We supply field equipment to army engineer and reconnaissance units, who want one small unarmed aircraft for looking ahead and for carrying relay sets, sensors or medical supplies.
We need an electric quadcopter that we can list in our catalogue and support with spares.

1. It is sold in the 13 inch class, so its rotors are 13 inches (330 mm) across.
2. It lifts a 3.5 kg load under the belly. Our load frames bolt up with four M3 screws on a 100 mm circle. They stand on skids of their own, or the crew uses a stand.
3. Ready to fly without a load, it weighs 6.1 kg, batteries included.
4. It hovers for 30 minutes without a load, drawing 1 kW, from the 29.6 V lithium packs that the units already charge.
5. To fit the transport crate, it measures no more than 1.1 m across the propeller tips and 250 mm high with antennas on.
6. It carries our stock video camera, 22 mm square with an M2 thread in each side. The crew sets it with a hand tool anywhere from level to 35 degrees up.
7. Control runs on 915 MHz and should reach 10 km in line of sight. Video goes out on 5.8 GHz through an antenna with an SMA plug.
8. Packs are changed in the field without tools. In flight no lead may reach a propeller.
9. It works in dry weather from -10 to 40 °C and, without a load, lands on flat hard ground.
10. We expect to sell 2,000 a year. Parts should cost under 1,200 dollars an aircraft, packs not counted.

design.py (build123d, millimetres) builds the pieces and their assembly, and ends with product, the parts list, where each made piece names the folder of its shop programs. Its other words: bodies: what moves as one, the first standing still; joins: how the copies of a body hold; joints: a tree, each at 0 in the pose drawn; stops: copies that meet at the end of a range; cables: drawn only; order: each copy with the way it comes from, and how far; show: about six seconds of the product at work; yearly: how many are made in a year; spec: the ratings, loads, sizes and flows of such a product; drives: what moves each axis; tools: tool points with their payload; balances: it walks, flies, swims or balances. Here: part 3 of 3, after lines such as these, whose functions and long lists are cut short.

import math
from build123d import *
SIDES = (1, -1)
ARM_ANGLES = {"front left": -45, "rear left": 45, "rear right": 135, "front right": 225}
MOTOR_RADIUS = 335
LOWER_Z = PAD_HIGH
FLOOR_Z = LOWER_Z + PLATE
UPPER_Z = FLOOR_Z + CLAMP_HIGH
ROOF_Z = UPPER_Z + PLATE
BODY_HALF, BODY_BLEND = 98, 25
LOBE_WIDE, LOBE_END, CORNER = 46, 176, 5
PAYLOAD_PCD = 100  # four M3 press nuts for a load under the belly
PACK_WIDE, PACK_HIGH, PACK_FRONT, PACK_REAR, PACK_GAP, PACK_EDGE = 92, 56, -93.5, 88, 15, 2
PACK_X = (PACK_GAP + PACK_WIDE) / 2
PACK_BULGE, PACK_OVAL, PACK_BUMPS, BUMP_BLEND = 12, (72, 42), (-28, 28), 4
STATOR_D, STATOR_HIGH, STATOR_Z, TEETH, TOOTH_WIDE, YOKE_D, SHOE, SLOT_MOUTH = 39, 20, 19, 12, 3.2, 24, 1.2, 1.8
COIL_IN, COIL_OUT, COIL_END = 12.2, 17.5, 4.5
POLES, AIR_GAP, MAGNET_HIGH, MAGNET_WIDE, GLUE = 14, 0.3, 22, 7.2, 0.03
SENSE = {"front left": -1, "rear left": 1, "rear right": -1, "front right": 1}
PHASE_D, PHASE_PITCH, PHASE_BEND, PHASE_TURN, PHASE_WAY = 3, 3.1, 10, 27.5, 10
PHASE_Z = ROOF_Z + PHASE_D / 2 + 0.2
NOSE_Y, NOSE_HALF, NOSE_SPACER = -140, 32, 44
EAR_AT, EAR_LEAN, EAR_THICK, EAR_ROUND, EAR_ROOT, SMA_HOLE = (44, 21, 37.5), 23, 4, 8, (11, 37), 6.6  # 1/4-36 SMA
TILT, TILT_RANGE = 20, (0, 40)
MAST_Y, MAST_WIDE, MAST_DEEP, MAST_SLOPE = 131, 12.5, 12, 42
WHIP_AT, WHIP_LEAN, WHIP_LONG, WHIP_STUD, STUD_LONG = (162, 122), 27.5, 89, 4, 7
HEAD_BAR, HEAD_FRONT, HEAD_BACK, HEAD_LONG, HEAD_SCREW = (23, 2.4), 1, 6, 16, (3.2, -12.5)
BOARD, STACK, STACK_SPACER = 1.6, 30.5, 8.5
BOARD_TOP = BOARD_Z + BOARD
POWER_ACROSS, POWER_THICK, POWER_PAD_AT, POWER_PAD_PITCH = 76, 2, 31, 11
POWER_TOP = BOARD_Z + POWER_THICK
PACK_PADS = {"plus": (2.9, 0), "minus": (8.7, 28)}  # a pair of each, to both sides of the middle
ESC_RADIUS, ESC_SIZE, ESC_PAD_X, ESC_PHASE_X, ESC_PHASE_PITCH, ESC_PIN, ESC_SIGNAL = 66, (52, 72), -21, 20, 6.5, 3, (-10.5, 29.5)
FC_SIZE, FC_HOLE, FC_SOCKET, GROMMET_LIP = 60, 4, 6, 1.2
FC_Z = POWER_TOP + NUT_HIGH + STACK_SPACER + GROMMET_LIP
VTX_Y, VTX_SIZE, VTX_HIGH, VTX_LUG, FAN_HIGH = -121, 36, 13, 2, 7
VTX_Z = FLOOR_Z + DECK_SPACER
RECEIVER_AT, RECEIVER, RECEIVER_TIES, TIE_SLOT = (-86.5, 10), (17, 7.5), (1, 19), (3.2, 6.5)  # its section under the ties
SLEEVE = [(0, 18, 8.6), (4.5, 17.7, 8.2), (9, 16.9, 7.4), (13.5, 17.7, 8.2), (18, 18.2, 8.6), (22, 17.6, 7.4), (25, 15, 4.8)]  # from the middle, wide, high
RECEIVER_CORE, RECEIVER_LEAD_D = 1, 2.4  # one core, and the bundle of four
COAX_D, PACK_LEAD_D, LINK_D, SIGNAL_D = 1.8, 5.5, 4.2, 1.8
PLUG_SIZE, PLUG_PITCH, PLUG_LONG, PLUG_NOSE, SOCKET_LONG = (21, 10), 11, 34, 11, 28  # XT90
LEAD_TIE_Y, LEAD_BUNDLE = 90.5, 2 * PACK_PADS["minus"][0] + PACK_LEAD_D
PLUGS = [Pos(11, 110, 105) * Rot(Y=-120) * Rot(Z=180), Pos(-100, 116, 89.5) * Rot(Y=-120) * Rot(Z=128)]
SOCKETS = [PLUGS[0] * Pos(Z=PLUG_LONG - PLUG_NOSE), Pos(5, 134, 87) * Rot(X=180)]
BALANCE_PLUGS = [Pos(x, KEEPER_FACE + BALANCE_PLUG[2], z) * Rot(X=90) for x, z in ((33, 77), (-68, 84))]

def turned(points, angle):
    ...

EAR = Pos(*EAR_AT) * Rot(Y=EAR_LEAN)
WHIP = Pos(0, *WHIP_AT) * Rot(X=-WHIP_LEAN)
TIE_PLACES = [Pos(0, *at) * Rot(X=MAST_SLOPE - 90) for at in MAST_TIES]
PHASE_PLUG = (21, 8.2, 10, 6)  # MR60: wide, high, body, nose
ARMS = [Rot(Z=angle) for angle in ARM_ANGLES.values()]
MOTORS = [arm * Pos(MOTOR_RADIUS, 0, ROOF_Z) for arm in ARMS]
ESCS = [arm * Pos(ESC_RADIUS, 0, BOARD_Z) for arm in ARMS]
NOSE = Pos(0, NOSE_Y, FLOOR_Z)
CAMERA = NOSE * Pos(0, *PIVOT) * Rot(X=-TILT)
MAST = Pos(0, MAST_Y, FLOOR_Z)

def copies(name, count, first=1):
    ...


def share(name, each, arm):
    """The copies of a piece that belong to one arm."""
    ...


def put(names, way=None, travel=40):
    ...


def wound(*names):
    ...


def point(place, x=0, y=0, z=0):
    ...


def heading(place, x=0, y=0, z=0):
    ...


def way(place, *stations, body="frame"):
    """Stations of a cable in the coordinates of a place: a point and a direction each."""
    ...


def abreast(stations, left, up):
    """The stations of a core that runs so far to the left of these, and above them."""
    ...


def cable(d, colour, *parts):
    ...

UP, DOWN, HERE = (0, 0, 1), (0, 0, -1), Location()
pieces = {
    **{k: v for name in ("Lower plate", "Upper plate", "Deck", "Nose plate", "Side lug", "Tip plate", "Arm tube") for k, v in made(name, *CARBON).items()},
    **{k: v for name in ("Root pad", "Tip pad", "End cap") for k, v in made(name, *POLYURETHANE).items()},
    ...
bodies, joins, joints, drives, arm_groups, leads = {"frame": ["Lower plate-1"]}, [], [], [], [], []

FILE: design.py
for k, (side, arm, motor, place) in enumerate(zip(ARM_ANGLES, ARMS, MOTORS, ESCS)):
    n, out, rotor = k + 1, heading(arm, 1), f"{side} rotor"
    magnets, outer_rings, inner_rings = share("Magnet", POLES, k), share("Bearing outer ring", 2, k), share("Bearing inner ring", 2, k)
    lower, upper, plates, pad_screws = share("Lower clamp", 4, k), share("Upper clamp", 4, k), share("Tip plate", 2, k), share("Pad screw", 2, k)
    bodies[rotor] = [f"{name}-{n}" for name in ("Motor shaft", "Bell top", "Flux ring", "Preload ring", "Shaft washer", "Shaft screw", "Propeller nut")]
    bodies[rotor] += [*magnets, *inner_rings, f"Propeller {'CCW' if SENSE[side] > 0 else 'CW'}-{k // 2 + 1}"]
    joins += [[f"Motor shaft-{n}", f"Bell top-{n}", "press"], [f"Bell top-{n}", f"Flux ring-{n}", "glue"], [f"Stator core-{n}", f"Motor base-{n}", "glue"],
              *[[m, f"Flux ring-{n}", "glue"] for m in magnets], *[[r, f"Motor base-{n}", "glue"] for r in outer_rings],
              [f"Tube grommet-{n}", f"Arm tube-{n}", "press"],
              [f"Gap pad-{n}", f"Heat sink-{n}", "glue"], [f"Phase socket-{n}", f"Speed controller-{n}", "solder"], [f"Phase plug-{n}", f"Phase socket-{n}", "press"]]
    joins += [[f"Shaft screw-{n}", f"Motor shaft-{n}", "glue"], *[[s, f"Motor base-{n}", "glue"] for s in share("Motor screw", 4, k)]]  # thread lock
    joints.append({"name": rotor, "type": "hinge", "on": "frame", "moves": rotor, "at": point(motor), "axis": [0, 0, SENSE[side]]})
    # Hover asks 0.32 N m at 5500 rpm, and 0.50 with the payload; full throttle is 1.05 N m at 10,000 rpm, for 50 N of thrust.
    drives.append({"joint": rotor, "by": [f"Stator core-{n}", f"Flux ring-{n}"], "rated": 0.7, "peak": 1.3, "speed": 60000, "brake": False})
    arm_groups += [
        {"group": f"bell {n}", "steps": [put(f"Bell top-{n}"), put(f"Motor shaft-{n}", DOWN), put(f"Flux ring-{n}", DOWN), put(magnets, DOWN, 30), put(f"Preload ring-{n}", DOWN, 45)]},
        {"group": f"motor {n}", "steps": [put(f"Motor base-{n}"), put([outer_rings[0], inner_rings[0]], DOWN, 15), put([outer_rings[1], inner_rings[1]], UP, 15),
                                          put([f"Stator core-{n}", f"Stator winding-{n}"], UP), put(f"@bell {n}", UP, 50), put(f"Shaft washer-{n}", DOWN, 10),
                                          put(f"Shaft screw-{n}", DOWN, 15), put(plates[1], DOWN, 10), put(share("Motor screw", 4, k), DOWN, 15)]},
        {"group": f"arm {n}", "steps": [put(plates[0]), put(lower[2:], UP, 10), put(share("Plate screw", 8, k)[4:], DOWN, 20), put(f"Arm tube-{n}", UP), put(f"Tip pad-{n}", DOWN, 10),
                                        put(pad_screws[0], DOWN, 20), put(upper[2:], UP), put(f"@motor {n}", UP), put(f"End cap-{n}", out, 25), put(pad_screws[1], DOWN, 20),
                                        put(share("Clamp screw", 8, k)[4:], UP, 60), put(f"Tube grommet-{n}", heading(arm, -1), 10)]},
        {"group": f"controller {n}", "steps": [put(f"Speed controller-{n}"), put(f"Phase socket-{n}", UP, 10), put(f"Gap pad-{n}", DOWN, 10), put(f"Heat sink-{n}", DOWN, 10),
                                               put(share("Board screw", 4, k), UP, 20)]}]
    for phase in (-1, 0, 1):
        y, low = phase * PHASE_PITCH, PHASE_Z - 2 * PHASE_BEND
        leads.append(cable(PHASE_D, "black", way(arm, ((MOTOR_RADIUS + 14.5, y, ROOF_Z + STATOR_Z - COIL_END - 0.5), DOWN),
                                                 *[((MOTOR_RADIUS + 14.5 + PHASE_BEND + x, y, PHASE_Z + PHASE_BEND + z), (-z, 0, x)) for turn in (0, 45, 90) for x, z in turned([(-PHASE_BEND, 0)], turn)],
                                                 *[((MOTOR_RADIUS + PHASE_TURN + x, y, PHASE_Z - PHASE_BEND + z), (z, 0, -x)) for turn in range(0, 181, 45) for x, z in turned([(0, PHASE_BEND)], -turn)],
                                                 ((LOBE_END, y, low), (-1, 0, 0)),
                                                 ((ESC_RADIUS + ESC_PHASE_X + PHASE_PLUG[2] + 7, phase * ESC_PHASE_PITCH, BOARD_TOP + PHASE_PLUG[1] / 2), (-1, 0, 0)))))
    for s, colour in zip(SIDES, ("black", "red")):
        y = s * POWER_PAD_PITCH / 2
        leads.append(cable(LINK_D, colour, way(arm, ((POWER_PAD_AT, y, POWER_TOP + LINK_D / 2), (1, 0, 0)), ((ESC_RADIUS + ESC_PAD_X, y, BOARD_TOP + LINK_D / 2), (1, 0, 0)))))
    leads.append(cable(SIGNAL_D, "white", way(arm * Rot(Z=45), ((FC_SIZE / 2 - 1, -FC_SOCKET, FC_Z + BOARD + 1), (1, 0, 0)), ((52, -13, FC_Z + BOARD + 1), (1, -0.6, 0))),
                       way(place, ((*ESC_SIGNAL, BOARD + 4), DOWN))))

bodies["camera"] = ["Camera-1", "Camera glass-1", "Camera frame-1", *copies("Camera screw", 2)]
joints.append({"name": "camera tilt", "type": "hinge", "on": "frame", "moves": "camera", "at": point(CAMERA), "axis": [-1, 0, 0], "range": [t - TILT for t in TILT_RANGE],
               "holds_by": ["Camera frame-1", "Camera cradle-1"]})  # slacken the two screws, tilt, tighten: they squeeze the cheeks onto the frame's pads
joins += [[name, "Camera-1", "glue"] for name in copies("Camera screw", 2)]  # thread lock
STRAP_NAMES = [*copies("Left strap", 2), "Right front strap-1", "Right rear strap-1"]
ROOF_NUTS, FLOOR_NUTS = copies("Press nut", 8), copies("Load nut", 4)
joins += [*[[name, "Upper plate-1", "press"] for name in ROOF_NUTS], *[[name, "Lower plate-1", "press"] for name in FLOOR_NUTS], *[[name, "Mast-1", "press"] for name in copies("Insert", 4)],
          *[[name, "Lead keeper-1", "glue"] for name in copies("Harness socket", 2)], *[[name, "Lead keeper-1", "press"] for name in copies("Balance plug", 2)],
          ["Whip antenna-1", "Mast head-1", "glue"], *[[name, "Mast-1", "tie"] for name in copies("Mast tie", 2)],
          *[[name, held, "tie"] for name in copies("Receiver tie", 2) for held in ("Receiver-1", "Lower plate-1")],
          *[[name, "Deck-1", "glue"] for name in copies("Grip pad", 2)],
          *[[name, held, "tie"] for k, name in enumerate(STRAP_NAMES) for held in (f"Pack-{k // 2 + 1}", "Deck-1")],
          ["Yellow plug-1", "Harness socket-1", "press"], ["Lead tie-1", "Upper plate-1", "tie"]]

# Rails. Packs, 29.6 V (33.6 full), 34 A in hover and 180 A in a burst at full throttle: two XT90 in parallel (90 A peak each), 10 AWG to the power board, 12 AWG to each speed controller.
# 12 V 0.8 A from the power board, with a fuse before its converter and one after it: video transmitter with its fan, which gives the camera 5 V.
# 5 V 0.4 A behind a fuse of its own and a diode that keeps USB power off the pack rail: flight controller (gyro, barometer, pack voltage, buzzer), which feeds and reads the receiver.
# Each motor: one speed controller, three 16 AWG phases through the tube to an MR60 plug; throttle from the flight controller.
# Each speed controller reads its shunt, holds its supply to 45 A and its phases to 60 A, and reports current and used charge by telemetry.
# The thin leads between boards have JST SH plugs, at the flight controller with three ways for its supply, four for each motor.
# The video transmitter's 12 V lead alone has a JST GH plug, so that no motor lead mates with its socket.
# There is no brake, encoder or stop button: the controllers brake and sense by the windings, the radio disarms them, and the XT90 isolate.
PAD_Z, FC_TOP, EDGE = POWER_TOP + PACK_LEAD_D / 2, FC_Z + BOARD + 1, FC_SIZE / 2 - 1
for s, colour, (pad_x, pad_y) in ((-1, "red", PACK_PADS["plus"]), (1, "black", PACK_PADS["minus"])):
    pin = s * PLUG_PITCH / 2
    for plug, x, arch in zip(PLUGS, (PACK_X, -PACK_X), (0, -4)):
        rear = PACK_REAR + PACK_BULGE
        loop = [((x + 16, rear - 1, 120 + arch), (-0.85, 0.45, 0.2))] if s < 0 else [((x + 32, rear - 1, 118 + arch), (-0.7, 0.7, 0.1)), ((x - 16, rear + 20, 119 + arch), (-1, 0.1, -0.35))]
        leads.append(cable(PACK_LEAD_D, colour, way(HERE, *loop), way(plug, ((pin, 0, 0), UP))))
    tie_z, bend = UPPER_Z - PACK_LEAD_D / 2, SOCKETS[1].position.Z - SOCKET_LONG - UPPER_Z + PACK_LEAD_D / 2
    swing = [((-36, 140, 31), (-1, 0.1, 0)), ((-66, 124, 58), (0.1, -0.7, 1))] if s < 0 else [((-26, 120, 31), (-1, 0.45, 0)), ((-51, 121, 54), (0, -0.4, 1))]
    arc = [((pad_x + (SOCKETS[1].position.X + pin - pad_x) * turn / 90, SOCKETS[1].position.Y - bend + y, tie_z + bend + z), (0, -z, y)) for turn in (0, 30, 60) for y, z in turned([(0, -bend)], turn)]
    for place, x, loop in zip(SOCKETS, (-pad_x, pad_x), (swing, arc)):
        tied = [((x, LEAD_TIE_Y + y, tie_z), (0, 1, 0)) for y in (-3.5, 3.5)]
        leads.append(cable(PACK_LEAD_D, colour, way(HERE, ((x, pad_y, PAD_Z), (0, 1, 0)), ((x, 40, PAD_Z), (0, 1, 0)), *tied, *loop), way(place, ((pin, 0, SOCKET_LONG), DOWN))))
for k, colour in ((-1, "orange"), (0, "white"), (1, "grey")):
    across = [((30, 107, 103 + 2 * k), (-1, 0.2, -0.1)), ((21 - 1.5 * k, 116, 96 + 1.5 * k), (-0.1, 0.8, -0.6)), ((29 - 2.5 * k, 122, 83), (0.4, -0.3, -1))]
    out_and_back = [((-68 - 2.5 * k, 122, 93), DOWN)]
    for plug, x, loop in zip(BALANCE_PLUGS, (PACK_X, -PACK_X), (across, out_and_back)):
        leads.append(cable(1.4, colour, way(HERE, ((x - 8 - 2.5 * k, PACK_REAR + PACK_BULGE, 104 + 2 * k), (-0.6, 1, -0.1)), *loop), way(plug, ((-2.5 * k, -1, 0), UP))))
# The receiver's lead loops out behind it, and runs forward along the plate's edge under both ties.
RIM_X, RIM_Z, RECEIVER_END = RECEIVER_LEAD_D / 2 - BODY_HALF + 0.1, FLOOR_Z + RECEIVER_LEAD_D / 2, RECEIVER_AT[1] + SLEEVE[-1][0]
RECEIVER_WAY = [((RECEIVER_AT[0], RECEIVER_END, FLOOR_Z + 3.5), (0, 1, 0)), ((-94, 43, 11), (-1, 0, -0.2)), ((-101.5, 35, 9.5), (0, -1, 0)), ((-99.5, 27, 10), (0.5, -1, 0)),
                ((RIM_X, RECEIVER_TIES[1], RIM_Z), (0, -1, 0)), ((RIM_X, -12, RIM_Z), (0, -1, 0)), ((-93, -23, RIM_Z), (1, -1, 0)), ((-84, -31, 12), (1, -0.6, 0.2)),
                ((-75, -25, 13), (0, 1, 0)), ((-72, -12, 19), (0.6, 0.6, 0.7)), ((-58, -7, 27), (1, 0.1, 0.3)), ((-EDGE, -FC_SOCKET, FC_TOP), (1, 0, 0))]
TO_PICTURE = [((-7, -106, 24), (0.3, 1, 0.1)), ((-3, -75, 31), (0.1, 1, 0.15)), ((FC_SOCKET - 2, -EDGE, FC_TOP), (0, 1, 0))]
leads += [
    cable(SIGNAL_D, "red", way(HERE, ((POWER_ACROSS / 2 - 1, FC_SOCKET, POWER_TOP + 1), (1, 0, 0)), ((POWER_ACROSS / 2 + 5.8, FC_SOCKET, (POWER_TOP + 1 + FC_TOP) / 2), UP),
                               ((POWER_ACROSS / 2 - 1, FC_SOCKET, FC_TOP), (-1, 0, 0)), ((EDGE, FC_SOCKET, FC_TOP), (-1, 0, 0)))),
    cable(SIGNAL_D, "red", way(HERE, ((0, 1 - POWER_ACROSS / 2, POWER_TOP + 1), (0, -1, 0)), ((0, VTX_Y + 24, POWER_TOP + 1), (0, -1, 0)), ((0, VTX_Y + 12, VTX_Z), UP))),
    cable(SIGNAL_D, "white", way(HERE, ((FC_SOCKET, -EDGE, FC_TOP), (0, -1, 0)), ((FC_SOCKET, VTX_Y + VTX_SIZE / 2, VTX_Z + 3), (0, -1, 0)))),
    *[cable(RECEIVER_CORE, colour, way(HERE, *abreast(RECEIVER_WAY, left * RECEIVER_CORE / 2, up * RECEIVER_CORE / 2)))
      for left, up, colour in ((1, 1, "grey"), (-1, 1, "grey"), (1, -1, "black"), (-1, -1, "black"))],  # two signals, 5 V and ground
    cable(COAX_D, "black", way(NOSE * EAR, ((0, 0, -EAR_THICK - 8), DOWN)), way(HERE, ((26, VTX_Y + 2, 22), (-1, 0, 0)), ((12, VTX_Y, VTX_Z), UP))),
    cable(COAX_D, "black", way(HERE, ((RECEIVER_AT[0] + 4, RECEIVER_END, FLOOR_Z + 3.5), (0, 1, 0)), ((-84, 48, 12), (0, 1, 0)), ((-72, 72, 12), (1, 1, 0)), ((-42, 84, 13), (1, 0.15, 0.1)),
                               ((-2, 98, 13), (0.9, 0.6, 0)), ((21, 128, 12), (0, 1, 0))),
          way(MAST, ((12, 36, 4), (-0.6, 1, 0.15)), ((0, 58, 24), (0, 0.6, 0.8)), ((0, 80, 53), (0, 0.62, 0.78))),
          *[way(MAST * place, ((0, MAST_DEEP / 2 - COAX_D, 0), UP)) for place in TIE_PLACES],
          way(MAST, ((0, 140, 100), (0, 1, -0.1))), way(MAST * WHIP, ((0, 0, -HEAD_LONG - 1), UP), ((0, 0, -STUD_LONG), UP))),
    *[cable(1.2, colour, way(CAMERA, ((k * 1.3, 9, -4), (0, 1, 0)), body="camera"),
            way(HERE, ((-6, NOSE_Y + 3, 23 + k * 1.3), (-0.7, 1, 0)), ((-22, NOSE_Y + 8, 19 + k * 1.3), (-1, 0.1, 0)), ((-34, NOSE_Y + 15, 22 + k * 1.3), (0, 1, 0.3)),
                ((-22, NOSE_Y + 25, 25 + k * 1.3), (1, 0.1, 0)), *(TO_PICTURE if k < 0 else [((-9 - k * 1.3, NOSE_Y + 25, VTX_Z), UP)]))) for k, colour in ((-1, "yellow"), (0, "red"), (1, "white"))],
]

ROOT = lambda name, each, count: [c for k in range(4) for c in share(name, each, k)[:count]]
EAR_UP = heading(NOSE * EAR, z=1)
# Cables are laid as their ends are reached: the phases before each end cap, the harness before the lead tie.
# Each phase plug is soldered to its leads with the arm on the bench, and plugged once the arm lies in its clamps.
# The board nuts take a hollow nut driver, from above.
order = [
    *arm_groups,
    {"group": "mast", "steps": [put("Mast-1"), put(copies("Insert", 4), DOWN, 10), put("Mast head-1", heading(TIE_PLACES[0], z=1), 25), put("Head screw-1", (-1, 0, 0), 20), put("Head nut-1", (1, 0, 0), 10),
                                put("Whip antenna-1", heading(WHIP, z=1), 15), wound(*copies("Mast tie", 2))]},
    {"group": "roof", "steps": [put("Upper plate-1"), put(ROOF_NUTS, DOWN, 10), put(copies("Deck spacer", 8), UP, 10), put(copies("Post screw", 8), DOWN, 15)]},
    {"group": "cradle", "steps": [put("Camera cradle-1"), put("SMA jack-1", [-v for v in EAR_UP], 14), put("SMA nut-1", EAR_UP, 15)]},
    {"group": "camera", "steps": [put(["Camera-1", "Camera glass-1"]), put("Camera frame-1", heading(CAMERA, y=1), 20)]},
    {"group": "flight controller", "steps": [put("Flight controller-1"), put(copies("Board grommet", 4), UP, 10)]},
    put("Lower plate-1"), put(FLOOR_NUTS, UP, 10), put(ROOT("Lower clamp", 4, 2), UP, 10), put(ROOT("Plate screw", 8, 4), DOWN, 20),
    put(copies("Root pad", 4), DOWN, 10), put(copies("Root pad screw", 8), DOWN, 20),
    put(copies("Stack screw", 4), DOWN), put(copies("Stack spacer", 4), UP), put("Power board-1", UP), put(copies("Board nut", 4), UP, 30),
    put(copies("Body spacer", 6) + copies("Nose spacer", 4) + copies("Deck spacer", 4, 9), UP, 10), put(copies("Floor screw", 14), DOWN, 15),
    put("@mast", UP), put(copies("Mast screw", 4), DOWN, 15),
    *[put(f"@controller {n}", UP) for n in (1, 2, 3, 4)], put(copies("Sink screw", 8), DOWN, 15),
    put(copies("Stack spacer", 4, 5), UP), put("@flight controller", UP), put(copies("Stack nut", 4), UP, 15),
    put("Receiver-1", (-1, 0, 0)), wound(*copies("Receiver tie", 2)), put(["Video transmitter-1", "Transmitter fan-1"], UP), put(copies("Transmitter screw", 4), UP, 30),
    *[put(f"@arm {n}", UP) for n in (1, 2, 3, 4)], *[put(f"Phase plug-{n}", heading(arm, 1), PHASE_PLUG[3] + 2) for n, arm in enumerate(ARMS, 1)],
    put(ROOT("Upper clamp", 4, 2), UP), put("@roof", UP),
    put(ROOT("Clamp screw", 8, 4) + copies("Key screw", 8) + copies("Tail screw", 2) + copies("Side screw", 2), UP), put(copies("Side lug", 2), UP), put(copies("Lug screw", 4), UP),
    put("@cradle", UP, 60), put("Nose plate-1", UP), put(copies("Nose screw", 4) + copies("Nose bolt", 4), UP),
    put("@camera", heading(CAMERA, y=-1)), *[put(f"Camera screw-{n}", (s, 0, 0), 30) for n, s in enumerate(SIDES, 1)],
    wound("Lead tie-1"), put("Lead keeper-1", UP), put(copies("Keeper screw", 2), UP), *[put(f"Harness socket-{n}", heading(place, z=-1), 20) for n, place in enumerate(SOCKETS, 1)],
    put("Deck-1", UP), put(copies("Deck screw", 8), UP), put(copies("Grip pad", 2), UP), put(copies("Pack", 2), UP),
    put(copies("Buckle", 4), UP), wound(*STRAP_NAMES),
    put(["Antenna plug-1", "Video antenna-1"], EAR_UP, 15),
    put(copies("Balance plug", 2), (0, 1, 0), 8), put("Yellow plug-1", heading(PLUGS[0], z=-1), 15), put("Black plug-1", UP),
    put(copies("Propeller CW", 2) + copies("Propeller CCW", 2), UP), put(copies("Propeller nut", 4), UP, 15),
]

spin = lambda turns: {f"{side} rotor": 360 * turns for side in ARM_ANGLES}
product = {
    "name": "13 inch tube-arm quadcopter",
    "yearly": 2000,
    "pieces": pieces,
    "bodies": bodies,
    "joins": joins,
    "joints": joints,
    "stops": [{"joint": "camera tilt", "at": t - TILT, "between": ["Camera frame-1", "Camera cradle-1"]} for t in TILT_RANGE],
    "drives": drives,
    # The load screws to the four press nuts under the belly. There are no legs: with a load it starts from a stand under its root pads, or stands on the load's own skids.
    "tools": [{"on": "Lower plate-1", "at": [0, 0, LOWER_Z], "payload_kg": 3.5}],
    "balances": True,
    "cables": leads,
    "order": order,
    "show": [{"move": {"camera tilt": TILT_RANGE[0] - TILT}, "seconds": 0.7}, {"move": {"camera tilt": TILT_RANGE[1] - TILT}, "seconds": 0.9},
             {"move": {**spin(1), "camera tilt": 0}, "seconds": 1.4}, {"move": spin(9), "seconds": 3, "steady": True}],
    "spec": {"grams": 6100, "volts": 29.6, "watts": 1000, "run_hours": 0.5, "mates": [["Lower plate-1", f"PCD {PAYLOAD_PCD}"]]},
}
